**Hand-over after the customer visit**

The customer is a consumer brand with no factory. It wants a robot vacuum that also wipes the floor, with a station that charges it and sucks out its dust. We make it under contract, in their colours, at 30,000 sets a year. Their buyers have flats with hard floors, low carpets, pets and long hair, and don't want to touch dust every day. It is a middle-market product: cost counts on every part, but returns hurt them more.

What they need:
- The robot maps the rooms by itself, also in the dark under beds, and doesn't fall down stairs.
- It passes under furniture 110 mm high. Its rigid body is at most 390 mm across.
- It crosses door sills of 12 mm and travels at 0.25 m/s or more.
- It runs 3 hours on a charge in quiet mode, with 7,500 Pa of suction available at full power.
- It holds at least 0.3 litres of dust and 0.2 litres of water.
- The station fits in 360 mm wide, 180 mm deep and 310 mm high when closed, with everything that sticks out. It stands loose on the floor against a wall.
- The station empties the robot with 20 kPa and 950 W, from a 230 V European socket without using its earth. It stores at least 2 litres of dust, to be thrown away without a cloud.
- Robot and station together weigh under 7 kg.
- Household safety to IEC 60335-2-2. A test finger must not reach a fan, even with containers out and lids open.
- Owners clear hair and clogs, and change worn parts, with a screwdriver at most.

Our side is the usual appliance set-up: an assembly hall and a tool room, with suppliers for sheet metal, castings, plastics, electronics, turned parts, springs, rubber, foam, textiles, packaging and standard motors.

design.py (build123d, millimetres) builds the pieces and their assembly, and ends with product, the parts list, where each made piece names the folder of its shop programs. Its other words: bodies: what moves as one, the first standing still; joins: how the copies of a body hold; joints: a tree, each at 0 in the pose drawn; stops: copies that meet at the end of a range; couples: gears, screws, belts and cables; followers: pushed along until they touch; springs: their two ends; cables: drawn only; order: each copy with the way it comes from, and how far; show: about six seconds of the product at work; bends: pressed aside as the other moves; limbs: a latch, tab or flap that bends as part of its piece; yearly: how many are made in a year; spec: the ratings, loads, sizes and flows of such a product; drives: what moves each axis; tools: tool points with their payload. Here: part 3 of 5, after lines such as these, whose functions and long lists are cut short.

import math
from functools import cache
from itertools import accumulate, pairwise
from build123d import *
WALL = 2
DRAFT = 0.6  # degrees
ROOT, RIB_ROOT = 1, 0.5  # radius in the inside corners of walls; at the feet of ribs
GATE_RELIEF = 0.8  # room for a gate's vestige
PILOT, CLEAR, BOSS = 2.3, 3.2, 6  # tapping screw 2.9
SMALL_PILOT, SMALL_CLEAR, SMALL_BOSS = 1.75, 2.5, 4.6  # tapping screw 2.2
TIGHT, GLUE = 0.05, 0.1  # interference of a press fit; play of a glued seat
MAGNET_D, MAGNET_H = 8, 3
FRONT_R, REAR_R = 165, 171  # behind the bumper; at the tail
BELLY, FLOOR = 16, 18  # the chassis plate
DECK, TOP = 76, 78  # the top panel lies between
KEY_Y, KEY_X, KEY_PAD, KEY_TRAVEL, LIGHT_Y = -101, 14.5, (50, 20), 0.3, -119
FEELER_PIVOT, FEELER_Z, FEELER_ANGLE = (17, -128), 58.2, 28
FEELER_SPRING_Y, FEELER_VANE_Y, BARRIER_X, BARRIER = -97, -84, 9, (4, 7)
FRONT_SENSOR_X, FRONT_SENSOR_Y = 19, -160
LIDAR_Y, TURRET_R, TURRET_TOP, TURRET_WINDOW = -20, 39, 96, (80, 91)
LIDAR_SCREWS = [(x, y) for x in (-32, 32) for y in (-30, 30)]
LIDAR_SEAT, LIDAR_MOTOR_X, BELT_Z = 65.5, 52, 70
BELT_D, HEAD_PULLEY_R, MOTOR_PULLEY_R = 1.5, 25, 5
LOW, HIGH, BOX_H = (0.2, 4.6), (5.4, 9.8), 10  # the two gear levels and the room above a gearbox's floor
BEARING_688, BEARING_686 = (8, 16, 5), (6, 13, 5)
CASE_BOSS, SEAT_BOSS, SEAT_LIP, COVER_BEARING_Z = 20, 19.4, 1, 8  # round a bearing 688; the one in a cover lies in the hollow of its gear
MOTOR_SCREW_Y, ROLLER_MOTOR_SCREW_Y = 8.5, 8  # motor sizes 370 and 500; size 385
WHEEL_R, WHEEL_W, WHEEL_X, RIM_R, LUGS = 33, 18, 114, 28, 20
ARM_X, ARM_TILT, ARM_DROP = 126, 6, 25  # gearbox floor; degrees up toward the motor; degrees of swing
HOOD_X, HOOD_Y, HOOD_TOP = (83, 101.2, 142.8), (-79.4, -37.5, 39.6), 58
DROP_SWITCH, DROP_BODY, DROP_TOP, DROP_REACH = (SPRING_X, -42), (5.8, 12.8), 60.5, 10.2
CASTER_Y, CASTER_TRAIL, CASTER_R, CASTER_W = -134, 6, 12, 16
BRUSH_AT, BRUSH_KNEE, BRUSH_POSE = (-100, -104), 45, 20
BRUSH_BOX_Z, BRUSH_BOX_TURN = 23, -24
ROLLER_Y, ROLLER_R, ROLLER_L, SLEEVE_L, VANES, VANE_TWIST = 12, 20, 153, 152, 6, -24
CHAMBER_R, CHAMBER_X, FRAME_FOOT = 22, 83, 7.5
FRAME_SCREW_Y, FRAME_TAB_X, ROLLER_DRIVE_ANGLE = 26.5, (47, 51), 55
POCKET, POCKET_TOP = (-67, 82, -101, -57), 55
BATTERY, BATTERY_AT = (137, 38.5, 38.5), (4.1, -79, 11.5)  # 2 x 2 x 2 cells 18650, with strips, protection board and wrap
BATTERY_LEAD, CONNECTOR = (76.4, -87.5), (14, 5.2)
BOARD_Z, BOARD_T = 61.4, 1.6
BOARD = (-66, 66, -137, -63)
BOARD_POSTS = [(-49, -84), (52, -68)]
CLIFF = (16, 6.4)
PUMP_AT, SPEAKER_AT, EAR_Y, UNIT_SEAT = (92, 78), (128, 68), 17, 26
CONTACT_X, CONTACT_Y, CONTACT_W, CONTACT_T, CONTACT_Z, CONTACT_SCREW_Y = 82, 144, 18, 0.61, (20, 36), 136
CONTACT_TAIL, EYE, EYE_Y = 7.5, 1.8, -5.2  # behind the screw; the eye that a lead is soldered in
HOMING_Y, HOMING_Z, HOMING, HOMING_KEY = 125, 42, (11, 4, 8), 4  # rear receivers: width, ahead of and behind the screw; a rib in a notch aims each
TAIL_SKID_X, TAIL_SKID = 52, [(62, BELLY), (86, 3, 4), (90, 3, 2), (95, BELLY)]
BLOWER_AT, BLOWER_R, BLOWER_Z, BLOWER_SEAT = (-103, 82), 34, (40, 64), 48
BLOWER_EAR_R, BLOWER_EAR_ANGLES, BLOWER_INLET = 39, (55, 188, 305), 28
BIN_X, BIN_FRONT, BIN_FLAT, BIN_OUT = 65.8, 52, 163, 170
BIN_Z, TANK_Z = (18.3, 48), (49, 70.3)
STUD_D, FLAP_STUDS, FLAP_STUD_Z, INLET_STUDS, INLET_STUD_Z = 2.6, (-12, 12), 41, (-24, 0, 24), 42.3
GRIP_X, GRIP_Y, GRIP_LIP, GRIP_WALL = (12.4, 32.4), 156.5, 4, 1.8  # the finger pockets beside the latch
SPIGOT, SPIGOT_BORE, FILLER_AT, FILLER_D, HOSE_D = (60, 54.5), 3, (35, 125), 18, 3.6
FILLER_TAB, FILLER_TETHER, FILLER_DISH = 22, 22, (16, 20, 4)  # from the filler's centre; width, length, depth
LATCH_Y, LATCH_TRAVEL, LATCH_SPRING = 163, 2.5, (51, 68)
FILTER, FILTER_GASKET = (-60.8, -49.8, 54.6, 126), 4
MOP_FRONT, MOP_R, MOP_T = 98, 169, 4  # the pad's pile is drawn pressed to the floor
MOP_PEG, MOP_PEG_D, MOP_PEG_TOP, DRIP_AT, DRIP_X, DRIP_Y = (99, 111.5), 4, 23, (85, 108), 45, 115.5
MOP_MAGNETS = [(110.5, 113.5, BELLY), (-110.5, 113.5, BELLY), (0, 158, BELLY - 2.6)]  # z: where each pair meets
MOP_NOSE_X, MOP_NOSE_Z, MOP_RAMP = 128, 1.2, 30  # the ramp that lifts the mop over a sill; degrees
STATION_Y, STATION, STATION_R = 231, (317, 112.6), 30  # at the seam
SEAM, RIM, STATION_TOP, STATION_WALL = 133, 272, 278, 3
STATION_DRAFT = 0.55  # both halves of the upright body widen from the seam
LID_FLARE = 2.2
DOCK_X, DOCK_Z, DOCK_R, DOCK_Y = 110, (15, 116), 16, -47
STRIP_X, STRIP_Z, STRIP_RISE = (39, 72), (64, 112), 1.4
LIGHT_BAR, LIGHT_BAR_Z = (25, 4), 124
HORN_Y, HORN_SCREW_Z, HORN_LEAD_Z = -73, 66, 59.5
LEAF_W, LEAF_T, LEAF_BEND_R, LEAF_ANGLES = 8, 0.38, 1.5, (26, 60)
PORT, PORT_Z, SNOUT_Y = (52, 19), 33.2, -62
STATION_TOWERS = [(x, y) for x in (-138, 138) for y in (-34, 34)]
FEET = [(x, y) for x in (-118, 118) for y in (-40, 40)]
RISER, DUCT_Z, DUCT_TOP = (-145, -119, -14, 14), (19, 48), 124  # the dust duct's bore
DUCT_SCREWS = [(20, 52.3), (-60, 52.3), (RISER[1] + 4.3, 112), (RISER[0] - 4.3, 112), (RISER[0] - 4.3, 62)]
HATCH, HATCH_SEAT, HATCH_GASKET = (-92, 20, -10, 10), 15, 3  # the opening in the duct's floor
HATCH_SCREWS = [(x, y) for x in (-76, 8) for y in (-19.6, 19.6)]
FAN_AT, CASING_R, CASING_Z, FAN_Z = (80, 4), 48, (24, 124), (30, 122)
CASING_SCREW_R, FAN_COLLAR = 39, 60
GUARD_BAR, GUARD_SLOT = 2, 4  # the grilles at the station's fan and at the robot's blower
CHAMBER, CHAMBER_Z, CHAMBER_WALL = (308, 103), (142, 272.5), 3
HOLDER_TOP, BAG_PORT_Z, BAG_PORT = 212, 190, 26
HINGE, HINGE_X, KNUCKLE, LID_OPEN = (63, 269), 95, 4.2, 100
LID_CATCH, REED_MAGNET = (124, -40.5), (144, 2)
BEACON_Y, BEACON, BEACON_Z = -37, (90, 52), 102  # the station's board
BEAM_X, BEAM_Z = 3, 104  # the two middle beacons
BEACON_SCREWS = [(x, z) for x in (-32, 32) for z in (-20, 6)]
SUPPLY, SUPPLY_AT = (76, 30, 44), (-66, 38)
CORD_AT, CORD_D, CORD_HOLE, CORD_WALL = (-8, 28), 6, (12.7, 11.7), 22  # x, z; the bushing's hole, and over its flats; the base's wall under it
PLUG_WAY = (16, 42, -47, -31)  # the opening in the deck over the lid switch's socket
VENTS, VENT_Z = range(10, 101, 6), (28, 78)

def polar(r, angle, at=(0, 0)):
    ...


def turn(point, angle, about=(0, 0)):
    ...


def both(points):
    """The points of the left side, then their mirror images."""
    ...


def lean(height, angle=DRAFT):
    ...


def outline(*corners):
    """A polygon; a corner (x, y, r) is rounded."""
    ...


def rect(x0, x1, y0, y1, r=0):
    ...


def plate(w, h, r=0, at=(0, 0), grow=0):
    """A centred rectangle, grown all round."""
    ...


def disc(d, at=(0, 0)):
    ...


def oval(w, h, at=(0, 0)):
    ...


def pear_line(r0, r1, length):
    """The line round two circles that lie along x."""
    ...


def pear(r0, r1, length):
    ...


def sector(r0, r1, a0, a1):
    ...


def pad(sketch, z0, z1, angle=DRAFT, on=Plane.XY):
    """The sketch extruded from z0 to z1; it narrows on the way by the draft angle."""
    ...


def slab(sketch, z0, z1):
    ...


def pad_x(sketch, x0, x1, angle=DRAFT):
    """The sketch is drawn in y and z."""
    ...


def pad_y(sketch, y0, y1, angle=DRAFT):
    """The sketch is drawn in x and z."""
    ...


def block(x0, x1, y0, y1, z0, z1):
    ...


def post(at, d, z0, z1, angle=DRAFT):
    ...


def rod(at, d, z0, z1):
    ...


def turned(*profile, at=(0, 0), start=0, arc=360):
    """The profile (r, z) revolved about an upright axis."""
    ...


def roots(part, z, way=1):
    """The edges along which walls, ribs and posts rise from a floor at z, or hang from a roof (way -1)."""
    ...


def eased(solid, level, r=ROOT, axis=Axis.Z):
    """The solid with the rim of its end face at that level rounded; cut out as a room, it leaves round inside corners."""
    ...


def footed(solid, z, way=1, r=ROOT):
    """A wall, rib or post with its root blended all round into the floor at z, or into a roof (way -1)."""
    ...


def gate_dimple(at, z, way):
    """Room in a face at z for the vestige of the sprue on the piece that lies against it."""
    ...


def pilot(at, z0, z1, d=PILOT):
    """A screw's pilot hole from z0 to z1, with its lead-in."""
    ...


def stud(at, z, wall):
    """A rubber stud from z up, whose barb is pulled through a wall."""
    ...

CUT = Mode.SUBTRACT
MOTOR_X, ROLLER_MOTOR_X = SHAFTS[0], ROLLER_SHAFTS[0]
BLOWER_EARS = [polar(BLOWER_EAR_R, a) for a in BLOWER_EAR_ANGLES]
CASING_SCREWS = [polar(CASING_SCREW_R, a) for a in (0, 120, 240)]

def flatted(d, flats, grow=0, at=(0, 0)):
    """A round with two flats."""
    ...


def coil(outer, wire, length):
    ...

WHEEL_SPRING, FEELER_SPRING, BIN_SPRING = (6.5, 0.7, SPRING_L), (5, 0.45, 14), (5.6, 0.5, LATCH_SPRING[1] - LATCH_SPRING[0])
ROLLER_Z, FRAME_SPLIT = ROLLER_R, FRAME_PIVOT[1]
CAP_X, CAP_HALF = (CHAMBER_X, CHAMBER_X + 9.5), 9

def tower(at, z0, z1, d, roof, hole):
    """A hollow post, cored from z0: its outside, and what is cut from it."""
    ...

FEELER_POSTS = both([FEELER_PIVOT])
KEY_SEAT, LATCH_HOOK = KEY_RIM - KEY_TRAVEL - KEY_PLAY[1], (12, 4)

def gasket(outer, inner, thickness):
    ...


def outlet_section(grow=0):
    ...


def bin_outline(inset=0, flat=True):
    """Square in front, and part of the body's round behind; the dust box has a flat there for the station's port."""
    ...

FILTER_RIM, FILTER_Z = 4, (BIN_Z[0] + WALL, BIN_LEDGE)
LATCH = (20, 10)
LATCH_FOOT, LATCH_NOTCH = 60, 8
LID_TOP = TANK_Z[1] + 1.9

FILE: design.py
def make_tank_lid():
    """A lip hangs over each finger pocket, and a dish lets a finger under the plug's tab."""
    z, (x, y), (width, length, depth) = TANK_Z[1], FILLER_AT, FILLER_DISH
    dish = lambda grow: oval(width + 2 * grow, length + 2 * grow, (x, y - FILLER_TAB - 3))
    with BuildPart() as p:
        extrude(Plane.XY.offset(z) * bin_outline(flat=False), amount=LID_TOP - z)
        add([block(edge, edge + math.copysign(1.2, -edge), BIN_FRONT + 5, 150, z - 1.5, z) for edge in (BIN_X - 2.15, 2.15 - BIN_X)])
        add([pad(sector(REAR_R - 2.4, REAR_R - 0.6, 70, 110) & rect(side * (GRIP_X[0] + 0.3), side * (GRIP_X[1] - 0.3), GRIP_Y, 180), z, z - GRIP_LIP) for side in (1, -1)])
        add(pad(dish(1.2), z, z - depth, 20))
        add([pad(dish(0), LID_TOP, LID_TOP - depth, 20), rod(FILLER_AT, FILLER_D, z, LID_TOP), rod((x, y + FILLER_TETHER), STUD_D, z, LID_TOP),
             slab(plate(*LATCH_HOOK, at=(0, LATCH_Y), grow=0.25), z, LID_TOP)], mode=CUT)
    return p.part


def make_filler_plug():
    """A bead holds it under the lid; it is peeled out by its tab, and stays on its tether. Its vent lets air follow the water, and is too fine to drip."""
    r, vent, under, flange = FILLER_D / 2, 1.3, TANK_Z[1] - LID_TOP, 1.2
    with BuildPart() as p:
        with BuildSketch():
            Circle(r + 3)
            add([rect(-5, 5, -FILLER_TAB, 0, 4), rect(-2, 2, 0, FILLER_TETHER), disc(7, (0, FILLER_TETHER))])
        extrude(amount=flange)
        add([turned((0, 0), (r + 0.2, 0), (r + 0.2, under), (r + 0.5, under - 0.5), (r - 0.6, -4.4), (r - 1.6, -4.4), (r - 1.5, -0.3), (0, -0.3)), Rot(X=180) * stud((0, -FILLER_TETHER), 0, -under)])
        add(rod((0, 0), vent, -1, flange), mode=CUT)
    return p.part


def make_bin_latch():
    """A thumb presses its ledge down; its hook then leaves the shell's deck."""
    top, half = TANK_Z[1] - 0.05, LATCH_HOOK[1] / 2
    with BuildPart() as p:
        add(pad(plate(*LATCH, ROOT), LATCH_FOOT, top))
        add(pad(plate(*LATCH, grow=-1.6), LATCH_FOOT, LATCH_SPRING[1]), mode=CUT)
        add(block(0.4 - LATCH_NOTCH, LATCH_NOTCH - 0.4, 4, REAR_R + 1 - LATCH_Y, LATCH_FOOT, LATCH_FOOT + 2.4))
        add(pad_x(outline((-half, top - 1), (half, top - 1), (half - 0.05, DECK - 0.3), (half - 0.9, DECK - 0.3), (0.05 - half, DECK - 2.7)), -LATCH_HOOK[0] / 2, LATCH_HOOK[0] / 2, 0))
        add(rod((0, 0), 4.2, LATCH_SPRING[1] - 2.5, LATCH_SPRING[1]))
    return p.part


def make_latch_spring():
    return coil(*BIN_SPRING)


def make_water_socket():
    """A grommet in the bay's front wall: the tank's spigot goes into one end, the pump's tube into the other."""
    spigot, hose = 2.25, HOSE_D / 2 - 0.1
    with BuildPart() as p:
        add(turned((spigot, 1), (spigot + 0.6, 0.4), (5.5, 0.4), (5.5, 1.8), (4.1, 1.8), (4.1, 4), (5.5, 4), (5.5, 5.8), (3.4, 5.8), (3.4, 10), (hose, 10), (hose, 5.4), (spigot, 5.4)))
    return p.part


def mop_outline(inset=0):
    with BuildSketch() as s:
        Circle(MOP_R - inset)
        add(rect(-200, 200, MOP_FRONT + inset, 200), mode=Mode.INTERSECT)
        fillet(s.vertices().group_by(Axis.Y)[0], 5 - inset)
    return s.sketch


MOP_TOE = MOP_FRONT - 1.7
MOP_NOSE_Y = MOP_TOE - (BELLY - 0.8 - MOP_NOSE_Z) / math.tan(math.radians(MOP_RAMP))


def make_mop_plate():
    """A ramp leads it over sills and bears up against the chassis; two long pegs take the drag. A channel takes the pump's water to the middle of a trough, which shares it between two drip holes over the pad."""
    floor, lane = MOP_T + WALL, lambda x0, x1, y0, y1, grow: rect(x0 - 3 - grow, x1 + 3 + grow, y0 - 3 - grow, y1 + 3 + grow, 2 + grow)
    ways = [(0, DRIP_AT[0] + 1, DRIP_AT[1], DRIP_AT[1]), (0, 0, DRIP_AT[1], DRIP_Y), (-DRIP_X - 1, DRIP_X + 1, DRIP_Y, DRIP_Y)]  # channel, link and trough
    back = MOP_NOSE_Y + 2.4 + (BELLY - MOP_T) / math.tan(math.radians(MOP_RAMP))
    nose = outline((MOP_NOSE_Y, BELLY), (MOP_NOSE_Y, BELLY - 0.8), (MOP_TOE, MOP_NOSE_Z), (MOP_FRONT - 0.2, MOP_NOSE_Z), (MOP_FRONT - 0.2, MOP_T, RIB_ROOT), (MOP_FRONT + 2, MOP_T),
                   (MOP_FRONT + 2, floor), (back + 2, floor), (back, MOP_T, ROOT), (MOP_NOSE_Y + 2.4, BELLY))
    with BuildPart() as p:
        add(pad(mop_outline(1), MOP_T, BELLY - 2.6))
        add(eased(pad(mop_outline(2.8), BELLY, floor), floor), mode=CUT)
        add(pad_x(nose, -MOP_NOSE_X, MOP_NOSE_X, 0) & pad(plate(2 * MOP_NOSE_X - 0.1, 300), BELLY, 0))
        fillet(roots(p.part, floor).sort_by(SortBy.LENGTH)[-1], ROOT)
        add([pad(plate(4.4, 60, at=(x, TAIL_SKID[-1][0] - 31)), BELLY, 0, -DRAFT) for x in (TAIL_SKID_X, -TAIL_SKID_X)], mode=CUT)
        add([footed(solid, floor, r=RIB_ROOT) for solid in (pad(Sketch() + [lane(*way, 1.5) for way in ways], floor, BELLY - 2.6), *[post((x, y), MAGNET_D + 3.6, floor, z) for x, y, z in MOP_MAGNETS])])
        r = MOP_PEG_D / 2
        add([turned((0, floor), (r + 0.2, floor), (r, BELLY), (r - 0.05, MOP_PEG_TOP - 2), (r - 0.8, MOP_PEG_TOP), (0, MOP_PEG_TOP), at=at) for at in both([MOP_PEG])])
        add([*[eased(pad(lane(*way, 0), BELLY, floor), floor) for way in ways], *[rod((x, DRIP_Y), 1.6, MOP_T, floor) for x in (DRIP_X, -DRIP_X)]], mode=CUT)
        add([solid for x, y, z in MOP_MAGNETS for solid in (rod((x, y), MAGNET_D + GLUE, z - MAGNET_H, z), post((x, y), MAGNET_D - 1, z - MAGNET_H, floor))], mode=CUT)
    return p.part


def make_mop_pad():
    with BuildPart() as p:
        extrude(mop_outline(), amount=MOP_T)
    return p.part


def make_prefilter():
    with BuildPart() as p:
        extrude(rect(FILTER[2] + FILTER_RIM + 0.1, FILTER[3] - FILTER_RIM - 0.1, *FILTER_Z, 1), amount=3)
    return p.part


def make_filter_gasket():
    """It lies round the box's outlet, so that no air passes the filter by."""
    frame = lambda inset: rect(FILTER[2] + 1.8 + inset, FILTER[3] - inset, FILTER_Z[0] + inset, FILTER_Z[1] - inset, 1)
    return gasket(frame(0), frame(FILTER_RIM), FILTER_GASKET)


BOARD_SCREWS = [*FEELER_POSTS, *BOARD_POSTS]


def make_main_board():
    with BuildPart() as p:
        extrude(rect(*BOARD, 2), amount=BOARD_T)
        add([rod(at, CLEAR, 0, BOARD_T) for at in BOARD_SCREWS], mode=CUT)
    return p.part


# ---------------------------------------------------------------- station

DECK_UNDER, BASE_TOP, FOOT_H, HEM = SEAM - STATION_WALL, DOCK_Z[0], 3, 0.6
STATION_FRONT = -STATION[1] / 2
FAN_SEAT, CHAMBER_FLOOR = FAN_Z[1] + 3.2, CHAMBER_Z[0] + CHAMBER_WALL


def station_outline(grow=0):
    return plate(*STATION, STATION_R, grow=grow)


def riser(grow=0):
    x0, x1, y0, y1 = RISER
    return rect(x0 - grow, x1 + grow, y0 - grow, y1 + grow, 1 + max(grow, 0))


def dock_outline(grow=0, foot=DOCK_Z[0]):
    x, z, r = DOCK_X + grow, DOCK_Z[1] + grow, DOCK_R + grow
    return outline((-x, foot), (x, foot), (x, z, r), (-x, z, r))


def dock_notch():
    """The lower body's opening; it widens downward by the draft."""
    x = DOCK_X + lean(DOCK_Z[1], STATION_DRAFT)
    return outline((-x, 0), (x, 0), (DOCK_X, DOCK_Z[1], DOCK_R), (-DOCK_X, DOCK_Z[1], DOCK_R))


@cache
def lower_skin():
    with BuildPart() as p:
        add(pad(station_outline(), SEAM, HEM, -STATION_DRAFT))
        chamfer(p.edges().group_by(Axis.Z)[-1], 0.5)
    return p.part


def lower_room():
    return eased(pad(station_outline(-STATION_WALL), DECK_UNDER, HEM, -STATION_DRAFT), DECK_UNDER, STATION_WALL / 2)


LOWER_PEGS, UPPER_BODY_GATE = [(0, -40), (0, 40)], (-20, -38)


def cord_notch():
    """The lower body comes down over the base's wall and closes the bushing's hole."""
    (x, z), half = CORD_AT, CORD_WALL / 2 + 0.2
    return outline((x - half - lean(z), 0), (x + half + lean(z), 0), (x + half, z), (x - half, z)) + flatted(*CORD_HOLE, at=CORD_AT)


def make_lower_body():
    with BuildPart() as p:
        add(lower_skin())
        add([lower_room(), pad_y(dock_notch(), -65, -50, 0)], mode=CUT)
        add([pad(rect(x - 0.8, x + 0.8, DOCK_Y + WALL, DOCK_Y + 6), DECK_UNDER, DOCK_Z[1] - 5) for x in (-55, 55)])
        add([rod(at, 3.8, SEAM, SEAM + WALL) for at in LOWER_PEGS])
        add(gate_dimple(UPPER_BODY_GATE, SEAM, -1), mode=CUT)
        add([slab(s, DECK_UNDER, SEAM) for s in (riser(2.8), disc(FAN_COLLAR + 5.6, FAN_AT), rect(*PLUG_WAY, 3), *[disc(CLEAR, at) for at in STATION_TOWERS])], mode=CUT)
        add([pad_y(oval(*LIGHT_BAR, (0, LIGHT_BAR_Z)), -65, -50, 0), pad_y(cord_notch(), 50, 65, 0),
             *[pad_y(oval(3, VENT_Z[1] - VENT_Z[0], (x, sum(VENT_Z) / 2)), 50, 65, 0) for x in VENTS]], mode=CUT)
    return p.part


SUPPLY_SCREWS = [(SUPPLY_AT[0] + side * (SUPPLY[0] / 2 + 5), SUPPLY_AT[1]) for side in (1, -1)]


def hatch(grow=0):
    x0, x1, y0, y1 = HATCH
    return rect(x0 - grow, x1 + grow, y0 - grow, y1 + grow, 4 + grow)


def make_station_base():
    """Plate, sill and four towers, whose screws hold the whole station together."""
    grow, under = lean(SEAM - BASE_TOP, STATION_DRAFT) - STATION_WALL - 0.25, BASE_TOP - WALL
    sill = lambda inset: rect(inset - DOCK_X - 0.6, DOCK_X + 0.6 - inset, STATION_FRONT - 1 + inset, -40)
    back = STATION[1] / 2 + lean(SEAM - BASE_TOP, STATION_DRAFT)
    cord_wall = lambda front, inset=0: rect(CORD_AT[0] - CORD_WALL / 2 + inset, CORD_AT[0] + CORD_WALL / 2 - inset, front, back - inset)
    towers = [tower(at, under, DECK_UNDER, 13, WALL, CLEAR) for at in STATION_TOWERS]
    ribs = [plate(1.4, 108, at=(45, 0)), *[rect(x - 0.7, x + 0.7, side * 26, side * 54) for x in (-45, 12) for side in (1, -1)]]
    with BuildPart() as p:
        add([pad(s, BASE_TOP, HEM, -STATION_DRAFT) for s in (station_outline(grow), sill(0), cord_wall(40))])
        add([pad(s, under, HEM, -STATION_DRAFT) for s in (station_outline(grow - WALL), sill(WALL), cord_wall(40, WALL))], mode=CUT)
        fillet(roots(p.part, under, -1), ROOT)
        add(pad(cord_wall(back - STATION_WALL), BASE_TOP, CORD_AT[1], STATION_DRAFT))
        add(pad_y(flatted(*CORD_HOLE, at=CORD_AT), 50, 65, 0), mode=CUT)
        add([footed(pad(rib, under, FOOT_H + 2), under, -1, RIB_ROOT) for rib in ribs])
        add([post(at, BOSS, BASE_TOP, BASE_TOP + 6) for at in HATCH_SCREWS])
        add([footed(post(at, 11, under, FOOT_H), under, -1) for at in FEET] + [post(at, BOSS, under, FOOT_H + 2) for at in SUPPLY_SCREWS] + [footed(solid, BASE_TOP) for solid, _ in towers])
        add([pad(rect(x - 15, x + 15, DOCK_Y + WALL + 0.05, DOCK_Y + WALL + 1.7), BASE_TOP, BASE_TOP + 4) for x in (-85, 85)])
        # saddle of the dust duct
        add([*[pad(plate(20, 1.8, at=(-95, y)), BASE_TOP, BASE_TOP + 10) for y in (RISER[2] - 3, RISER[3] + 3)], block(-102, -100, RISER[2] - 3, RISER[3] + 3, BASE_TOP, DUCT_Z[0] - WALL)])
        add([slab(hatch(4.8), under, BASE_TOP), *[pilot(at, under, BASE_TOP + 6) for at in HATCH_SCREWS]], mode=CUT)
        add([post(at, 7.6, BASE_TOP, FOOT_H + WALL) for at in FEET] + [cut for _, cuts in towers for cut in cuts], mode=CUT)
        add([pilot(at, BASE_TOP, FOOT_H + 2) for at in SUPPLY_SCREWS] + [rod((FAN_AT[0] + x, FAN_AT[1] + y), CLEAR, under, BASE_TOP) for x, y in CASING_SCREWS], mode=CUT)
    return p.part


def port(grow=0):
    return plate(*PORT, 2, (0, PORT_Z), grow)


def horn(x, grow=0):
    return plate(16, 20, 3, (x, HORN_SCREW_Z - 3), grow)


def window_strip(side, grow=0):
    return plate(STRIP_X[1] - STRIP_X[0], STRIP_Z[1] - STRIP_Z[0], 1, (side * sum(STRIP_X) / 2, sum(STRIP_Z) / 2), grow)


def dock_recess():
    return eased(pad_y(dock_outline(-2, 0), STATION_FRONT, DOCK_Y, 1), DOCK_Y, axis=Axis.Y)


def make_dock_panel():
    """The recess: a tray with two window strips, two horns for the contacts and the snout of the suction port."""
    back, inside = DOCK_Y + WALL, STATION_FRONT + STATION_WALL + 0.1
    horns, posts = (CONTACT_X, -CONTACT_X), [(x, BEACON_Z + z) for x, z in BEACON_SCREWS]
    with BuildPart() as p:
        add([pad_y(dock_outline(-0.2), inside + WALL, back, 1), pad_y(dock_outline(3), inside, inside + WALL, 0), pad_y(dock_outline(-0.2), inside, STATION_FRONT + 0.2, 0)])
        add(dock_recess(), mode=CUT)
        add([pad_y(horn(x), DOCK_Y, HORN_Y, 1) for x in horns] + [pad_y(port(WALL), DOCK_Y, SNOUT_Y), pad_y(port(3.8), back, back + 3, 0)])
        floor = p.faces().filter_by(Plane.XZ).filter_by_position(Axis.Y, DOCK_Y - 0.01, DOCK_Y + 0.01)[0]
        fillet([e for root in floor.inner_wires() for e in root.edges()], ROOT)
        add([pad_y(window_strip(side), DOCK_Y, DOCK_Y - STRIP_RISE, 0) for side in (1, -1)])
        add([pad_y(window_strip(side, -WALL), back, back - STRIP_RISE, 0) for side in (1, -1)], mode=CUT)
        add([eased(pad_y(horn(x, -WALL), back, HORN_Y + WALL, 1), HORN_Y + WALL, RIB_ROOT, Axis.Y) for x in horns], mode=CUT)
        add([pad_y(disc(BOSS, (x, HORN_SCREW_Z)), HORN_Y + WALL, HORN_Y + 10) for x in horns] + [pad_y(disc(BOSS, at), back, BEACON_Y) for at in posts])
        add([Plane.XZ * pilot((x, HORN_SCREW_Z), -HORN_Y, -HORN_Y - 10) for x in horns] + [Plane.XZ * pilot(at, -BEACON_Y, -BEACON_Y + 8.7) for at in posts], mode=CUT)
        add([pad_y(port(), back, SNOUT_Y), pad_y(port(WALL + GLUE / 2), back, back + 3, 0), *[pad_y(disc(3, (x, HORN_LEAD_Z)), HORN_Y, HORN_Y + WALL, 0) for x in horns]], mode=CUT)
    return p.part


def make_port_seal():
    """A cuff on the snout, with a thin flared lip that the robot bends back as it docks."""
    root, lip = SNOUT_Y - WALL, BIN_FLAT - STATION_Y - 0.8
    with BuildPart() as p:
        add([pad_y(port(3.1), SNOUT_Y + 5, root, 0), pad_y(port(1.2), root, lip, -20)])
        add([pad_y(port(WALL - 0.25), SNOUT_Y + 5, SNOUT_Y, 0), pad_y(port(0.4), SNOUT_Y, root, 0), pad_y(port(0.4), root, lip, -20)], mode=CUT)
    return p.part


def make_light_bar():
    face = STATION_FRONT - 0.2
    with BuildPart() as p:
        add(pad_y(oval(LIGHT_BAR[0] - 2 * GLUE, LIGHT_BAR[1] - 2 * GLUE, (0, LIGHT_BAR_Z)), face, face + 2.8, 0))
        add(pad_y(oval(LIGHT_BAR[0] - 0.5, LIGHT_BAR[1] - 0.5, (0, LIGHT_BAR_Z)), face + 2.8, BEACON_Y - 2.5, 1))
    return p.part


LEAF_LEGS = (13, 30.8, 5)  # the straight lengths: foot, arm, tip
LEAF_TOP = HORN_SCREW_Z + 4


def make_contact_leaf():
    """A bronze leaf: its foot is screwed to a horn, and its knee presses on the robot's plate. Drawn in y and z from the horn's face."""
    with BuildPart() as p:
        with BuildSketch(Plane.YZ):
            with BuildLine() as line:
                run = Line((-LEAF_T / 2, LEAF_TOP), (-LEAF_T / 2, LEAF_TOP - LEAF_LEGS[0]))
                for angle, length in zip((-LEAF_ANGLES[0], LEAF_ANGLES[1]), LEAF_LEGS[1:]):
                    knee = JernArc(run @ 1, run % 1, LEAF_BEND_R + LEAF_T / 2, angle)
                    run = Line(knee @ 1, knee @ 1 + (knee % 1) * length)
            trace(line_width=LEAF_T)
        extrude(amount=LEAF_W / 2, both=True)
        add([pad_y(disc(d, (0, z)), -1, 1, 0) for d, z in ((CLEAR, HORN_SCREW_Z), (EYE, HORN_LEAD_Z))], mode=CUT)
    return p.part


def duct_outline(grow=0, top=DUCT_TOP):
    (x0, x1), (z0, z1), end = RISER[:2], DUCT_Z, PORT[0] / 2 + 2
    return outline((end + grow, z0 - grow, 3 + grow), (end + grow, z1 + grow, 3 + grow), (x1 + grow, z1 + grow, 14 - grow), (x1 + grow, top), (x0 - grow, top), (x0 - grow, z0 - grow, 40 + grow))


def duct_bore():
    return [eased(pad_y(duct_outline(0, DUCT_TOP + 5), RISER[3], RISER[2]), RISER[2], axis=Axis.Y), pad_y(port(), DOCK_Y + WALL, RISER[2], -DRAFT)]


def make_dust_duct():
    """An L-shaped trough from the port to the bag chamber; the cover closes its back, and the hatch its floor."""
    floor = RISER[2] - WALL
    with BuildPart() as p:
        add([pad_y(duct_outline(WALL), RISER[3], floor), pad_y(port(WALL), DOCK_Y + WALL + 3, floor, -DRAFT), pad_y(port(WALL), DOCK_Y + WALL + 3, DOCK_Y + WALL, 0)])
        fillet(p.faces().filter_by(Plane.XZ).sort_by(Axis.Y)[1].inner_wires()[0].edges(), ROOT)  # the snout's root
        add([pad_y(disc(SMALL_BOSS + 1, at), RISER[3], RISER[3] - 7) for at in DUCT_SCREWS])
        add([*duct_bore(), slab(hatch(), BASE_TOP, DUCT_Z[0] + 1)], mode=CUT)
        add([Plane.XZ * pilot(at, -RISER[3], 7 - RISER[3], SMALL_PILOT) for at in DUCT_SCREWS], mode=CUT)
    return p.part


def make_duct_cover():
    with BuildPart() as p:
        add([pad_y(s, RISER[3], RISER[3] + WALL, 0) for s in (duct_outline(WALL), *[disc(SMALL_BOSS + 1.6, at) for at in DUCT_SCREWS])])
        add([pad_y(disc(SMALL_CLEAR, at), RISER[3], RISER[3] + WALL, 0) for at in DUCT_SCREWS], mode=CUT)
    return p.part


def make_duct_hatch():
    """Clear, in the station's underside: a clog is seen and taken out here. Its hump lies flush in the duct's floor."""
    top = BASE_TOP - WALL
    with BuildPart() as p:
        with BuildSketch(Plane.XY.offset(top)):
            add([hatch(7), *[oval(9, 16, (x, y - math.copysign(3.5, y))) for x, y in HATCH_SCREWS]])
        extrude(amount=-WALL)
        add([pad(hatch(4.4), top, HATCH_SEAT, 2), pad(hatch(-0.1), HATCH_SEAT, DUCT_Z[0], 2)])
        add([pad(hatch(2.4), top - WALL, HATCH_SEAT - WALL, 2), pad(hatch(-WALL), top - WALL, DUCT_Z[0] - WALL, 2), *[rod(at, CLEAR, top - WALL, top) for at in HATCH_SCREWS]], mode=CUT)
    return p.part


def make_hatch_gasket():
    return gasket(hatch(4.2), hatch(), HATCH_GASKET)


def make_beacon_shade():
    """It sits on the board's upper posts. The edges of its tongue stand straight ahead of the two middle beacons, so each lights only its own side."""
    face, posts = DOCK_Y + WALL, [(x, BEACON_Z + z) for x, z in BEACON_SCREWS if z > 0]
    (x0, z), (x1, _) = posts
    with BuildPart() as p:
        add([pad_y(s, face, face + 1.5, 0) for s in (rect(x0, x1, z, z + 4), rect(-BEAM_X, BEAM_X, BEAM_Z - 10, z + 1))])
        add([pad_y(rect(-0.7, 0.7, BEAM_Z - 5, z + 3), face + 1.5, BEACON_Y - 0.3), *[pad_y(disc(BOSS + 3, at), face, BEACON_Y - 0.05) for at in posts]])
        add([pad_y(disc(BOSS + 0.15, at), face, BEACON_Y) for at in posts], mode=CUT)
    return p.part


def make_duct_gasket():
    return gasket(riser(2.6), riser(-0.6), 3)


def make_fan_casing():
    """A cup round the station's blower; the air leaves through the silencer and the holes in its floor."""
    z0, z1 = CASING_Z
    with BuildPart() as p:
        add(eased(post((0, 0), 2 * CASING_R, z1, z0), z0, ROOT + WALL))
        add(post((0, 0), 2 * (CASING_R - WALL), z1, z0 + WALL), mode=CUT)
        add([post((0, 0), 36, z0 + WALL, z0 + 10), *[post(at, BOSS, z0, BASE_TOP) for at in CASING_SCREWS]])
        add([post((0, 0), 32.2, z0 + 10, z0 + WALL), *[pilot(at, BASE_TOP, z0) for at in CASING_SCREWS]], mode=CUT)
        fillet(roots(p.part, z0 + WALL), ROOT)
        add([rod(polar(30, a), 14, z0, z0 + WALL) for a in range(20, 360, 40)], mode=CUT)
    return p.part


def make_fan_foot():
    z = CASING_Z[0] + WALL
    with BuildPart() as p:
        add(turned((5, z), (16.05, z, ROOT), (16.15, z + 10), (11.7, z + 10), (11.7, FAN_Z[0]), (5, FAN_Z[0])))
    return p.part


def make_fan_ring():
    z = FAN_Z[1]
    with BuildPart() as p:
        add(turned((27, z), (42.1, z), (42.1, z - 8), (CASING_R - WALL + 0.1, z - 8), (CASING_R - WALL + 0.1, z + 2), (42, z + 4), (27, z + 4)))
    return p.part


def make_silencer():
    with BuildPart() as p:
        with BuildSketch():
            Circle(CASING_R - 3.2)
            Circle(18.2, mode=CUT)
            with Locations(polar(30, 180)):
                Circle(4, mode=CUT)  # for the motor's leads
        extrude(amount=8)
    return p.part


RIM_GROW = lean(RIM - SEAM, STATION_DRAFT)
HINGE_PIN, HINGE_HALF = (3, 55), 30
BODY_KNUCKLE = [(-7, RIM - HINGE[1]), (3.4, RIM - HINGE[1], 2.9), (3.4, -3, 2), (-7, -11)]
BODY_KNUCKLES, LID_KNUCKLES = [[x + k * (KNUCKLE + 0.3) for x in (HINGE_X, -HINGE_X) for k in range(-last, last + 1, 2)] for last in (5, 6)]


def about_hinge(*profile):
    return outline(*[(HINGE[0] + c[0], HINGE[1] + c[1], *c[2:]) for c in profile])


def knuckles(places, top, *profile):
    """The profile is drawn about the hinge's pin."""
    knuckle = pad_x(about_hinge(*profile), -KNUCKLE, KNUCKLE, 0) & pad(plate(KNUCKLE, 30, at=(0, HINGE[0])), top, HINGE[1] - 12)
    return [Pos(x, 0) * knuckle for x in places]


def make_upper_body():
    with BuildPart() as p:
        add(pad(station_outline(), SEAM, RIM, -STATION_DRAFT))
        chamfer(p.edges().group_by(Axis.Z)[0], 0.5)
        add(knuckles(BODY_KNUCKLES, RIM, *BODY_KNUCKLE))
        add(eased(pad(station_outline(-STATION_WALL), SEAM + WALL, RIM + 1, -STATION_DRAFT), SEAM + WALL, STATION_WALL / 2), mode=CUT)
        add(pad(plate(14, GATE_RELIEF, at=(0, STATION[1] / 2 + RIM_GROW - STATION_WALL)), RIM, RIM - 4), mode=CUT)  # clears the bag chamber's gate
        add([slab(s, SEAM, SEAM + WALL) for s in (plate(306, 50, 8), rect(*PLUG_WAY, 3), disc(FAN_COLLAR + 10, FAN_AT), *[disc(CLEAR, at) for at in STATION_TOWERS], *[disc(4, at) for at in LOWER_PEGS])], mode=CUT)
        add(pad_x(disc(HINGE_PIN[0] - TIGHT, HINGE), -HINGE_X - HINGE_HALF, HINGE_X + HINGE_HALF, 0), mode=CUT)
    return p.part


def chamber_outline(grow=0):
    return plate(*CHAMBER, STATION_R - 4, grow=grow)


def finger_guard():
    """Its slots stop the test finger of IEC 61032, 20 above the fan's metal."""
    pitch = GUARD_BAR + GUARD_SLOT
    with BuildSketch() as s:
        with GridLocations(pitch, 1, FAN_COLLAR // pitch, 1):
            Rectangle(GUARD_BAR, FAN_COLLAR + 4)
        with GridLocations(1, FAN_COLLAR / 3, 1, 2):
            Rectangle(FAN_COLLAR + 4, GUARD_BAR)
        Circle(FAN_COLLAR / 2 + 1, mode=Mode.INTERSECT)
    return s.sketch

def make_bag_chamber():
    """Collars under its floor meet the dust duct and the blower. A bead on its flange presses into the lid's gasket, and two flutes carry the lid's catch magnets."""
    (z0, z1), floor = CHAMBER_Z, CHAMBER_FLOOR
    flute = lambda d: [oval(d, d + 30, (x, y - 15)) for x, y in both([LID_CATCH])]
    flutes = [pad(s, z1 - MAGNET_H - 1.5, z0, -STATION_DRAFT) for s in flute(9)]
    with BuildSketch() as room:
        add(chamber_outline(-CHAMBER_WALL))
        add(flute(14), mode=CUT)
        fillet([v for v in room.vertices() if v.Y < LID_CATCH[1] - 1 and abs(abs(v.X) - LID_CATCH[0]) > 6], 3 * ROOT)
    with BuildPart() as p:
        add([pad(chamber_outline(), z1, z0, STATION_DRAFT), slab(station_outline(RIM_GROW - STATION_WALL - 0.3), z1 - 2.5, z1)])
        fillet(roots(p.part, z1 - 2.5, -1), ROOT)
        add(Pos(Z=z1) * gasket(chamber_outline(0.5), chamber_outline(-0.5), 1))
        add([eased(pad(room.sketch, z1, floor, STATION_DRAFT), floor), *flutes], mode=CUT)
        add([rod(at, MAGNET_D + GLUE, z1 - MAGNET_H, z1) for at in both([LID_CATCH])], mode=CUT)
        add([post(at, BOSS + 0.4, z0, SEAM + WALL) for at in STATION_TOWERS])
        add([footed(collar, z0, -1) for collar in (pad(riser(2.3), z0, DUCT_TOP + 2.1), post(FAN_AT, FAN_COLLAR + 4.4, z0, FAN_SEAT))])
        add([slab(riser(1.6), floor, floor + 3), footed(rod(FAN_AT, FAN_COLLAR + 19.4, floor, floor + 3), floor, r=RIB_ROOT)])
        add([footed(pad(plate(1.2, 80, at=(x, 0)), floor, floor + 3.8), floor, r=RIB_ROOT) for x in (-95, -60, -25, 10, 135)])  # the bag lies on these
        add([pad(riser(), DUCT_TOP, floor + 3), post(FAN_AT, FAN_COLLAR, FAN_SEAT, floor), eased(rod(FAN_AT, FAN_COLLAR + 16.4, floor, floor + 3), floor, RIB_ROOT)], mode=CUT)
        add(Pos(*FAN_AT) * slab(finger_guard(), z0, floor))
        add([pilot(at, SEAM + WALL, z0 + 0.6) for at in STATION_TOWERS], mode=CUT)
    return p.part


HOLDER_FACE, BAG_CARD = RISER[1] + 3.6, (48, 2)
BAG_SEAL, BAG_SEAL_SEAT = (38, 3.5), 1.5  # the ring round the bag's mouth, and its depth in the card
CARD = Pos(HOLDER_FACE + 0.05, 0, CHAMBER_FLOOR) * Rot(Y=DRAFT)  # the card's foot; it leans on the holder's rails
CARD_MOUTH = CARD * Pos(Z=BAG_PORT_Z - CHAMBER_FLOOR) * Rot(Y=90)


def make_bag_holder():
    """A closed riser with a port; the bag's card slides down between two rails."""
    floor, x, half = CHAMBER_FLOOR, HOLDER_FACE, BAG_CARD[0] / 2
    rails = [outline(*[(a, side * b) for a, b in [(x - 2.6, 10), (x, 10), (x, half + 0.1), (x + 2.1, half + 0.1), (x + 2.1, half - 4), (x + 4.7, half - 4), (x + 4.7, half + 2.9), (x - 2.6, half + 2.9)]]) for side in (1, -1)]
    with BuildSketch() as plan:
        add([riser(3.6), *rails])
        fillet([v for v in plan.vertices() if abs(v.X - x + 2.6) < 0.01 and abs(v.Y) < half], ROOT)
    with BuildPart() as p:
        add(pad(plan.sketch, floor, HOLDER_TOP))
        add([slab(riser(1.6 + GLUE / 2), floor, floor + 3), eased(pad(riser(1.5), floor + 3, HOLDER_TOP - WALL), HOLDER_TOP - WALL), pad_x(disc(BAG_PORT, (0, BAG_PORT_Z)), RISER[1] - 2, x + 1, 0)], mode=CUT)
    return p.part


def make_motor_filter():
    with BuildPart() as p:
        extrude(disc(FAN_COLLAR + 16), amount=3)
    return p.part


LID_FOOT, LID_UNDER, LID_EDGE = RIM, STATION_TOP - 2.4, STATION_TOP - 1.2
LID_MAGNETS = [*both([LID_CATCH]), REED_MAGNET]


def lid_knuckle():
    """Its heel meets the station's back when the lid is open."""
    heel = turn((STATION[1] / 2 + RIM_GROW - 0.08 - HINGE[0], -6), LID_OPEN)
    top = LID_EDGE - HINGE[1]
    return [(-5.6, top), (1, top, 4), (heel[0], 0, 2), heel, (-3, -3.6, 2), (-4.4, 3.2), (-5.6, 3.2)]


def make_lid():
    """Its ribs bear the suction, and prop the chamber's long walls."""
    with BuildPart() as p:
        for z, grow in ((LID_FOOT, 0), (LID_EDGE, LID_FLARE), (LID_EDGE + 0.7, LID_FLARE - 0.05), (STATION_TOP, LID_FLARE - 0.6)):
            with BuildSketch(Plane.XY.offset(z)):
                add(station_outline(RIM_GROW + grow))
        loft(ruled=True)
        add(knuckles(LID_KNUCKLES, LID_EDGE, *lid_knuckle()))
        add(pad(station_outline(RIM_GROW - 1.6), LID_FOOT, LID_UNDER, 3), mode=CUT)
        add([pad(plate(1.5, CHAMBER[1] - 2 * CHAMBER_WALL - 1.4, at=(x, 0)), LID_UNDER, LID_UNDER - 7) for x in range(-105, 106, 30)])
        add([rod(at, MAGNET_D + 3, LID_UNDER - MAGNET_H, LID_UNDER) for at in LID_MAGNETS])
        add([*[rod(at, MAGNET_D + GLUE, LID_UNDER - MAGNET_H, LID_UNDER) for at in LID_MAGNETS], pad_x(disc(HINGE_PIN[0] + 0.2, HINGE), -HINGE_X - HINGE_HALF, HINGE_X + HINGE_HALF, 0)], mode=CUT)
    return p.part


def make_lid_gasket():
    """The chamber's bead presses 0.9 into it."""
    return gasket(chamber_outline(2.6), chamber_outline(-1.6), 3)


def make_station_board():
    with BuildPart() as p:
        extrude(plate(*BEACON, 2), amount=BOARD_T)
        add([rod(at, CLEAR, 0, BOARD_T) for at in BEACON_SCREWS], mode=CUT)
    return p.part


# ---------------------------------------------------------------- bought parts

def solid_of(*parts, less=()):
    with BuildPart() as p:
        add(list(parts))
        if less:
            add(list(less), mode=CUT)
    return p.part


def make_tapping_screw(d, length):
    head, high = 1.9 * d, 0.83 * d
    return solid_of(turned((0, -length), (0.1 * d, -length), (d / 2, 0.8 * d - length), (d / 2, 0), (head / 2, 0), (head / 2, 0.58 * high), (0.33 * head, high), (0, high)),
                    less=[slab(plate(*size), high / 2, high) for size in ((d, 0.2 * d), (0.2 * d, d))])


def make_motor_screw():
    return solid_of(turned((0, -5), (0.95, -5), (1.25, -4.7), (1.25, 0), (2.5, 0), (2.5, 0.94), (1.45, 2.1), (0, 2.1)),
                    less=[slab(plate(*size), 1, 2.1) for size in ((2.4, 0.5), (0.5, 2.4))])


def make_pin(d, length, knurl=None):
    """knurl: from and to; its ridges bite into the plastic."""
    grooves = [Rot(Z=a) * block(d / 2 - 0.15, d, -0.1, 0.1, *knurl) for a in range(0, 360, 45)] if knurl else ()
    return solid_of(turned((0, 0), (0.4 * d, 0), (d / 2, 0.1 * d), (d / 2, length - 0.1 * d), (0.4 * d, length), (0, length)), less=grooves)


def make_bearing_ring(bearing, outer):
    bore, outside, width = bearing
    race = (bore + 0.32 * (outside - bore)) / 2
    r0, r1 = (race + 0.05, outside / 2) if outer else (bore / 2, race)
    return solid_of(turned((r0, 0), (r1, 0), (r1, width), (r0, width)))


def make_magnet():
    return solid_of(rod((0, 0), MAGNET_D, 0, MAGNET_H))


def make_foot():
    return solid_of(turned((0, -FOOT_H), (4.2, -FOOT_H), (5, 0), (0, 0)))


MOTORS = {  # can, length, boss, shaft, shaft's length, half the screw spacing
    "wheel": (24.4, 31, 6.4, 2, 6.6, MOTOR_SCREW_Y), "brush": (32, 19.5, 6.4, 2, 11.5, MOTOR_SCREW_Y), "roller": (27.5, 38, 10, 2.3, 6.6, ROLLER_MOTOR_SCREW_Y)}


def make_motor(kind):
    """Its face is at z = 0, and its shaft points up."""
    can, length, boss, shaft, _, spacing = MOTORS[kind]
    body = turned((0, 1.5), (boss / 2, 1.5), (boss / 2, 0), (can / 2, 0, 1), (can / 2, -length, 0.6), (0, -length))
    extras = {"wheel": [rod((0, 0), can - 1, -length - 1.6, -length), block(-5, 5, -13.6, 13.6, -length - 6, -length - 1.6) - rod((0, 0), 15, -60, 0)],  # encoder board and plug
              "brush": [block(-can / 2 - 2, -can / 2 + 1, -4, 4, 2 - length, 5 - length)],  # terminals
              "roller": [rod((0, 0), 9, -length - 1.5, -length), block(-3, 3, -11.5, -8, -length - 2, -length)]}[kind]
    return solid_of(body, *extras, less=[rod((0, 0), shaft + 0.06, -length - 2, 2), rod((0, 0), can - 7.4, 1.6 - length, -5.2), *[rod((0, y), 2.5, -4.5, 0) for y in (spacing, -spacing)]])


def make_motor_rotor(kind):
    """Shaft, armature and commutator."""
    can, length, _, shaft, out, _ = MOTORS[kind]
    magnet_disc = [rod((0, 0), 13, -length - 5, -length - 2.2)] if kind == "wheel" else []
    return solid_of(rod((0, 0), shaft, -length - (3 if magnet_disc else 0), out), rod((0, 0), can - 8, 6 - length, -6), rod((0, 0), 6, 1.7 - length, -6), *magnet_disc)


def make_blower():
    """Volute with its inlet below, a tangential outlet, three ears and the driver board on its back."""
    high, seat = BLOWER_Z[1] - BLOWER_Z[0], BLOWER_SEAT - BLOWER_Z[0]
    ears = [Rot(Z=a) * slab(oval(16, 8, (BLOWER_EAR_R - 4, 0)), seat, seat + WALL) for a in BLOWER_EAR_ANGLES]
    return solid_of(turned((0, 0), (BLOWER_R, 0, 3), (BLOWER_R, high, 3), (0, high)), pad_x(outlet_section(), 0, -38, 0), *ears, slab(plate(34, 34, 6), high, high + 3), block(-20, -14, -6, 6, high, high + 5),
                    less=[rod((0, 0), 2 * BLOWER_R - 3, 1.5, high - 1.5), rod((0, 0), BLOWER_INLET, 0, 2), pad_x(outlet_section(-1.5), 0, -38, 0), rod((0, 0), 3.06, 10, high + 2),
                          *[rod(at, CLEAR, 0, high) for at in BLOWER_EARS]])


def impeller(r, z0, z1, hub):
    blades = [Rot(Z=a) * Pos(0.7 * r, 0) * Rot(Z=35) * slab(plate(0.62 * r, 0.9), z0, z1 - 1) for a in range(0, 360, 40)]
    return [rod((0, 0), 2 * r, z1 - 1, z1), hub, *blades]


def make_impeller():
    return solid_of(*impeller(26, 3, 14, rod((0, 0), 20, 13, 21.5)), rod((0, 0), 3, 20, BLOWER_Z[1] - BLOWER_Z[0] + 1.9))


def make_station_fan():
    """A vacuum motor: fan cover with the inlet on top, and the motor under it in the air's way out."""
    z0, z1 = FAN_Z
    return solid_of(turned((0, z0), (12, z0), (12, z0 + 9), (29, z0 + 12, 3), (29, z1 - 30), (43, z1 - 28, 2), (43, z1, 1), (0, z1)), *[block(side * 28, side * 38, -6, 6, z0 + 16, z0 + 28) for side in (1, -1)],
                    less=[rod((0, 0), 83, z1 - 24, z1 - 1.5), rod((0, 0), 34, z1 - 2, z1), rod((0, 0), 8.06, z0 + 2, z1), rod((0, 0), 35, z0 + 14, z1 - 32), *[rod(polar(35.5, a), 9, z1 - 32, z1 - 20) for a in range(0, 360, 30)]])


def make_station_rotor():
    z0, z1 = FAN_Z
    return solid_of(rod((0, 0), 8, z0 + 2.1, z1 - 16), rod((0, 0), 20, z0 + 15, z0 + 30), rod((0, 0), 34, z0 + 30, z1 - 33), Pos(Z=z1) * Rot(X=180) * solid_of(*impeller(37, 4, 18, rod((0, 0), 14, 12, 18))))


def make_lidar_base():
    """Base plate with the main board's housing below, the bearing's spigot above, and the motor under its tail."""
    z = LIDAR_SEAT
    arms = [Rot(Z=math.degrees(math.atan2(y, x))) * pear(14, 4.5, math.hypot(x, y)) for x, y in LIDAR_SCREWS]
    return solid_of(*[slab(s, z, z + WALL) for s in (pear(33, 13, LIDAR_MOTOR_X), *arms)], rod((0, 0), 54, z - 5.5, z), rod((0, 0), 25, z, z + 12), rod((LIDAR_MOTOR_X, 0), 24.4, z - 12.5, z),
                    block(-6, 6, -35, -26, z - 4.5, z + WALL), less=[rod((LIDAR_MOTOR_X, 0), 2.06, z - 10, z + WALL), *[rod(at, CLEAR, z, z + WALL) for at in LIDAR_SCREWS]])


def pulley_profile(r):
    return [(r + 1.2, BELT_Z - 2), (r + 1.2, BELT_Z - 1.2), (r, BELT_Z - 0.9), (r, BELT_Z + 0.9), (r + 1.2, BELT_Z + 1.2), (r + 1.2, BELT_Z + 2)]


def make_lidar_head():
    """The drum with its laser and lens, on the belt pulley."""
    eyes = [Rot(Z=a) * pad_y(disc(d, (0, sum(TURRET_WINDOW) / 2)), -34, -27, 0) for a, d in ((-22, 6), (22, 9))]
    return solid_of(turned((0, BELT_Z - 2), *pulley_profile(HEAD_PULLEY_R), (31, BELT_Z + 4), (31, TURRET_TOP - 4, 1.5), (0, TURRET_TOP - 4)), less=[rod((0, 0), 25.1, 0, LIDAR_SEAT + 12.1), *eyes])


def make_lidar_pulley():
    return solid_of(turned((0, LIDAR_SEAT - 9.9), (1, LIDAR_SEAT - 9.9), (1, BELT_Z - 2), *pulley_profile(MOTOR_PULLEY_R), (0, BELT_Z + 2)))


def make_lidar_belt():
    path = Pos(Z=BELT_Z) * pear_line(HEAD_PULLEY_R + BELT_D / 2, MOTOR_PULLEY_R + BELT_D / 2, LIDAR_MOTOR_X)
    with BuildPart() as p:
        sweep(Plane(path @ 0, z_dir=path % 0) * disc(BELT_D), path)
    return p.part


def make_battery():
    length, width, high = BATTERY
    return solid_of(pad_x(plate(width, high, 9, (0, high / 2)), -length / 2, length / 2, 0))


def make_battery_pad():
    with BuildPart() as p:
        extrude(plate(110, 18, 2), amount=4)
    return p.part


def eared(*body):
    """A small unit with two ears for screws, at z = 0."""
    return solid_of(slab(oval(8, 2 * EAR_Y + 8), 0, WALL), *body, less=[rod((0, y), CLEAR, 0, WALL) for y in (EAR_Y, -EAR_Y)])


def make_pump():
    return eared(slab(plate(24, 24, 6), -6, 12), rod((0, 0), 20, 12, 32), pad_y(disc(HOSE_D - 1, (-7, 7)), -17, 17, 0))


def make_speaker():
    return eared(solid_of(slab(plate(18, 26, 3), -6, 26), less=[pad_x(disc(20, (0, 13)), 8, 10, 0)]))


def make_check_valve():
    """A duckbill in the tank's spigot: it opens to the pump's suction only."""
    r = SPIGOT_BORE / 2
    return solid_of(turned((0.8, -0.5), (r + 0.4, -0.5), (r + 0.4, 0), (r + 0.1, 0), (r + 0.1, 3), (0.4, 5.5), (0, 5.5), (0, 4.6), (0.8, 2.8)))


def clip_in(size, z0, z1, wall_top):
    """A body that clips into a wall from above, between a flange and two barbs."""
    (w, d), under = size, wall_top - WALL - 0.05
    barbs = outline((-w / 2, max(z0, under - 1.45)), (w / 2, max(z0, under - 1.45)), (w / 2 + 0.5, under), (-w / 2 - 0.5, under))
    return slab(plate(w, d), z0, z1), slab(plate(w + 1.6, d), wall_top, wall_top + 1.2), pad_y(barbs, -1.5, 1.5, 0)


def make_cliff_sensor():
    return solid_of(*clip_in(CLIFF, BELLY - 1.5, FLOOR + 11, FLOOR), less=[rod((x, 0), 3.4, BELLY - 1.5, BELLY - 0.7) for x in (4, -4)])


CONNECTOR_Z = (POCKET_TOP - 16, POCKET_TOP + 1.2)


def make_battery_connector():
    """In the pocket's roof, so that the battery is changed from below."""
    return solid_of(*clip_in(CONNECTOR, *CONNECTOR_Z, POCKET_TOP))


def make_drop_switch():
    """Its terminals point aft."""
    back = DROP_BODY[1] / 2
    return solid_of(*clip_in(DROP_BODY, HOOD_TOP - 3, DROP_TOP, HOOD_TOP), *[block(x - 0.5, x + 0.5, back, back + 3, DROP_TOP - 1.3, DROP_TOP - 0.7) for x in (-1.5, 1.5)])


def make_drop_lever():
    """A folded leaf. The arm's spring lever presses it in the last 2 of its 25 degrees only, when the wheel hangs free."""
    root, tip, t = -DROP_BODY[1] / 2, -DROP_REACH, 0.1
    fold = (root + tip) / 2
    leaf = outline((-2.8, root), (-1.6, root), (2.8, fold + t / 2), (2.8, fold - t / 2), (-1, tip), (-1, tip + t), (2.8 - t, fold), (-1.6, root - t), (-2.8, root - t))
    return solid_of(slab(leaf, HOOD_TOP + 0.4, DROP_TOP - 0.3))


def make_light_barrier():
    return solid_of(slab(plate(*BARRIER), -5.4, 0), less=[slab(plate(5, 3), -6, -1.2)])


def make_key_switch():
    return solid_of(slab(plate(6, 6), 0, 3.5), less=[rod((0, 0), 3.6, 1.5, 3.5)])


def make_key_plunger():
    return solid_of(rod((0, 0), 3.5, 1.5 + KEY_TRAVEL, 5))


def make_front_sensor():
    """A small board with the obstacle sensor and two homing receivers, drawn from its screw bosses."""
    return solid_of(pad_y(plate(2 * FRONT_SENSOR_X + 7, 12, 2), 0, 1.6, 0), pad_y(plate(26, 9, 1), 0, -5, 0), pad_y(plate(9, 5), 1.6, 4, 0),
                    less=[pad_y(disc(SMALL_CLEAR, (x, 0)), 0, 1.6, 0) for x in (FRONT_SENSOR_X, -FRONT_SENSOR_X)])


def make_homing_sensor():
    """An infrared receiver on a small board, about its screw; it looks astern through the notch over a charging plate."""
    width, ahead, behind = HOMING
    return solid_of(block(-width / 2, width / 2, -ahead, behind, 0, BOARD_T), block(-3, 3, 3.5, behind - 1, BOARD_T, 8), pad_y(disc(4, (0, 5)), behind - 1, behind, 20),
                    less=[rod((0, 0), CLEAR, 0, BOARD_T), *[block(side * HOMING_KEY, side * width, -0.85, 0.85, 0, BOARD_T) for side in (1, -1)]])


def make_filter():
    """A frame with pleated paper."""
    x0, x1, y0, y1 = FILTER
    (z0, z1), folds = FILTER_Z, 24
    pitch = (y1 - y0 - 4.6) / folds
    fold = lambda y, mouth, tip: slab(outline((mouth, y - pitch + 0.8), (tip, y - 0.2), (tip, y + 0.2), (mouth, y + pitch - 0.8)), z0 + 1.2, z1 - 1.2)
    return solid_of(pad_x(rect(y0, y1, z0, z1, ROOT), x0, x1, 0), less=[fold(y0 + 2.3 + k * pitch, *((x0, x1 - 0.8), (x1, x0 + 0.8))[k % 2]) for k in range(1, folds)])


def make_dust_bag():
    """Nonwoven, filled out, on a card with a self-closing mouth."""
    floor, x = CHAMBER_FLOOR, HOLDER_FACE + 0.05
    bag = lambda inset: pad_x(plate(92, 118, 14, (0, floor + 63), -inset), x + 5.5 + inset, 134 - inset, 0) - block(LID_CATCH[0] - 10 - inset, 200, -60, LID_CATCH[1] + 10 + inset, 0, 300)
    card = CARD * block(0, BAG_CARD[1], -BAG_CARD[0] / 2, BAG_CARD[0] / 2, 0, HOLDER_TOP + 8 - floor)
    return solid_of(card, CARD_MOUTH * rod((0, 0), BAG_PORT + 3, 1, 5.5), bag(0),
                    less=[bag(0.6), CARD_MOUTH * rod((0, 0), BAG_PORT, 0, 8), CARD_MOUTH * rod((0, 0), BAG_SEAL[0], 0, BAG_SEAL_SEAT)])


def make_bag_seal():
    """A foam ring that comes on the bag's card; the holder's rails press it on the port."""
    return gasket(disc(BAG_SEAL[0]), disc(BAG_PORT), BAG_SEAL[1])


def make_supply():
    """Enclosed, with the terminals of cord and fan in one end."""
    length, width, high = SUPPLY
    return solid_of(slab(plate(length, width, 2), 0, high), slab(oval(length + 18, 9), 0, WALL), less=[rod((x - SUPPLY_AT[0], 0), CLEAR, 0, WALL) for x, _ in SUPPLY_SCREWS])


def make_cord_bushing():
    """It grips the cord, and its groove holds it in the wall; z = 0 is under its head."""
    r, bore, inside = CORD_HOLE[0] / 2 - 0.05, CORD_D / 2, -STATION_WALL - 0.2
    shank = turned((bore, 0), (r, 0), (r, inside), (r + 0.6, inside), (r - 0.6, -7), (bore, -7)) & slab(plate(CORD_HOLE[1] - 0.1, 20), -7, 0)
    return solid_of(shank, turned((bore, 0), (r + 1.2, 0), (r + 1.2, 2.5), (r, 3.5), (bore, 3.5)))


def make_reed_switch():
    return solid_of(block(0, 2.6, -8, 8, -2, 2))


PLUG_R = 18.4


def make_mains_plug():
    """Contour plug CEE 7/17: pins of 4.8, 19 apart."""
    return solid_of(pad_x(disc(2 * PLUG_R, (0, PLUG_R)), 16, 20, 0), pad_x(oval(32, 18, (0, PLUG_R)), 16, -4, 6), pad_x(disc(12, (0, PLUG_R)), -4, -16, 6),
                    *[pad_x(disc(4.8, (y, PLUG_R)), 20, 39, 0) for y in (9.5, -9.5)])


# ---------------------------------------------------------------- places

def frame_at(origin, z_dir, x_dir=None):
    return Location(Plane(origin, x_dir=x_dir, z_dir=z_dir))


HOME, FLIP = Location(), Rot(X=180)
UP, DOWN, LEFT, RIGHT, FRONT, REAR = (0, 0, 1), (0, 0, -1), (1, 0, 0), (-1, 0, 0), (0, -1, 0), (0, 1, 0)
SIDES = {"left": 1, "right": -1}
ARMS = {name: frame_at((side * ARM_X, 0, WHEEL_R), (side, 0, 0), (0, *polar(1, 180 - ARM_TILT))) for name, side in SIDES.items()}
BRUSH_BOX = Pos(*BRUSH_AT, BRUSH_BOX_Z) * Rot(Z=BRUSH_BOX_TURN)
BOXES = {**ARMS, "brush": BRUSH_BOX}
ROLLER_BOX = frame_at((-CHAMBER_X - WALL, ROLLER_Y, ROLLER_Z), RIGHT, (0, *polar(1, 180 - ROLLER_DRIVE_ANGLE)))
ROLLER = ROLLER_BOX * Pos(Z=-CHAMBER_X - WALL)
END_CAP = frame_at((CAP_X[0], ROLLER_Y, ROLLER_Z), LEFT, REAR)
BRUSH = Pos(*BRUSH_AT) * Rot(Z=BRUSH_POSE)
CASTER, LIDAR, BLOWER, DOCK = Pos(0, CASTER_Y), Pos(0, LIDAR_Y), Pos(*BLOWER_AT, BLOWER_Z[0]), Pos(0, STATION_Y)
FAN = DOCK * Pos(*FAN_AT)
BEACON_PLACE = DOCK * frame_at((0, BEACON_Y + BOARD_T, BEACON_Z), FRONT, LEFT)
FEELERS = [Pos(*FEELER_POSTS[0], FEELER_Z), Pos(*FEELER_POSTS[1], FEELER_Z) * Rot(Y=180)]
WHEEL_MOTORS = [arm * Pos(MOTOR_X, 0, -WALL) for arm in ARMS.values()]
BRUSH_MOTOR, ROLLER_MOTOR = BRUSH_BOX * Pos(MOTOR_X, 0, BOX_H + WALL) * FLIP, ROLLER_BOX * Pos(ROLLER_MOTOR_X, 0, -WALL)
REED_AT = (STATION[0] / 2 - STATION_WALL + lean(CHAMBER_Z[1] - 7 - SEAM - WALL, STATION_DRAFT) - 2.6, REED_MAGNET[1] - 7, CHAMBER_Z[1] - 5)
INLET_FLAP = frame_at((0, BIN_FRONT + WALL + lean(BIN_Z[1]), 0), FRONT, LEFT) * Rot(X=DRAFT)
EMPTYING_FLAP = frame_at((0, BIN_FLAT - lean(BIN_Z[1]), 0), FRONT, LEFT) * Rot(X=-DRAFT)
BEARINGS = [box * Pos(Z=z) for boxes in (BOXES.values(), [ROLLER_BOX]) for z in (-BEARING_688[2], COVER_BEARING_Z) for box in boxes]
PLUG_AT = (70, STATION_Y + 105, 0)
BUSHING = DOCK * frame_at((CORD_AT[0], STATION[1] / 2 + lean(SEAM - CORD_AT[1] + 7.5, STATION_DRAFT), CORD_AT[1]), REAR, LEFT)


def facing(way, points):
    """Screws whose heads look that way."""
    return [frame_at(at, way) for at in points]


def at_height(z, points, shift=(0, 0)):
    return [(x + shift[0], y + shift[1], z) for x, y in points]
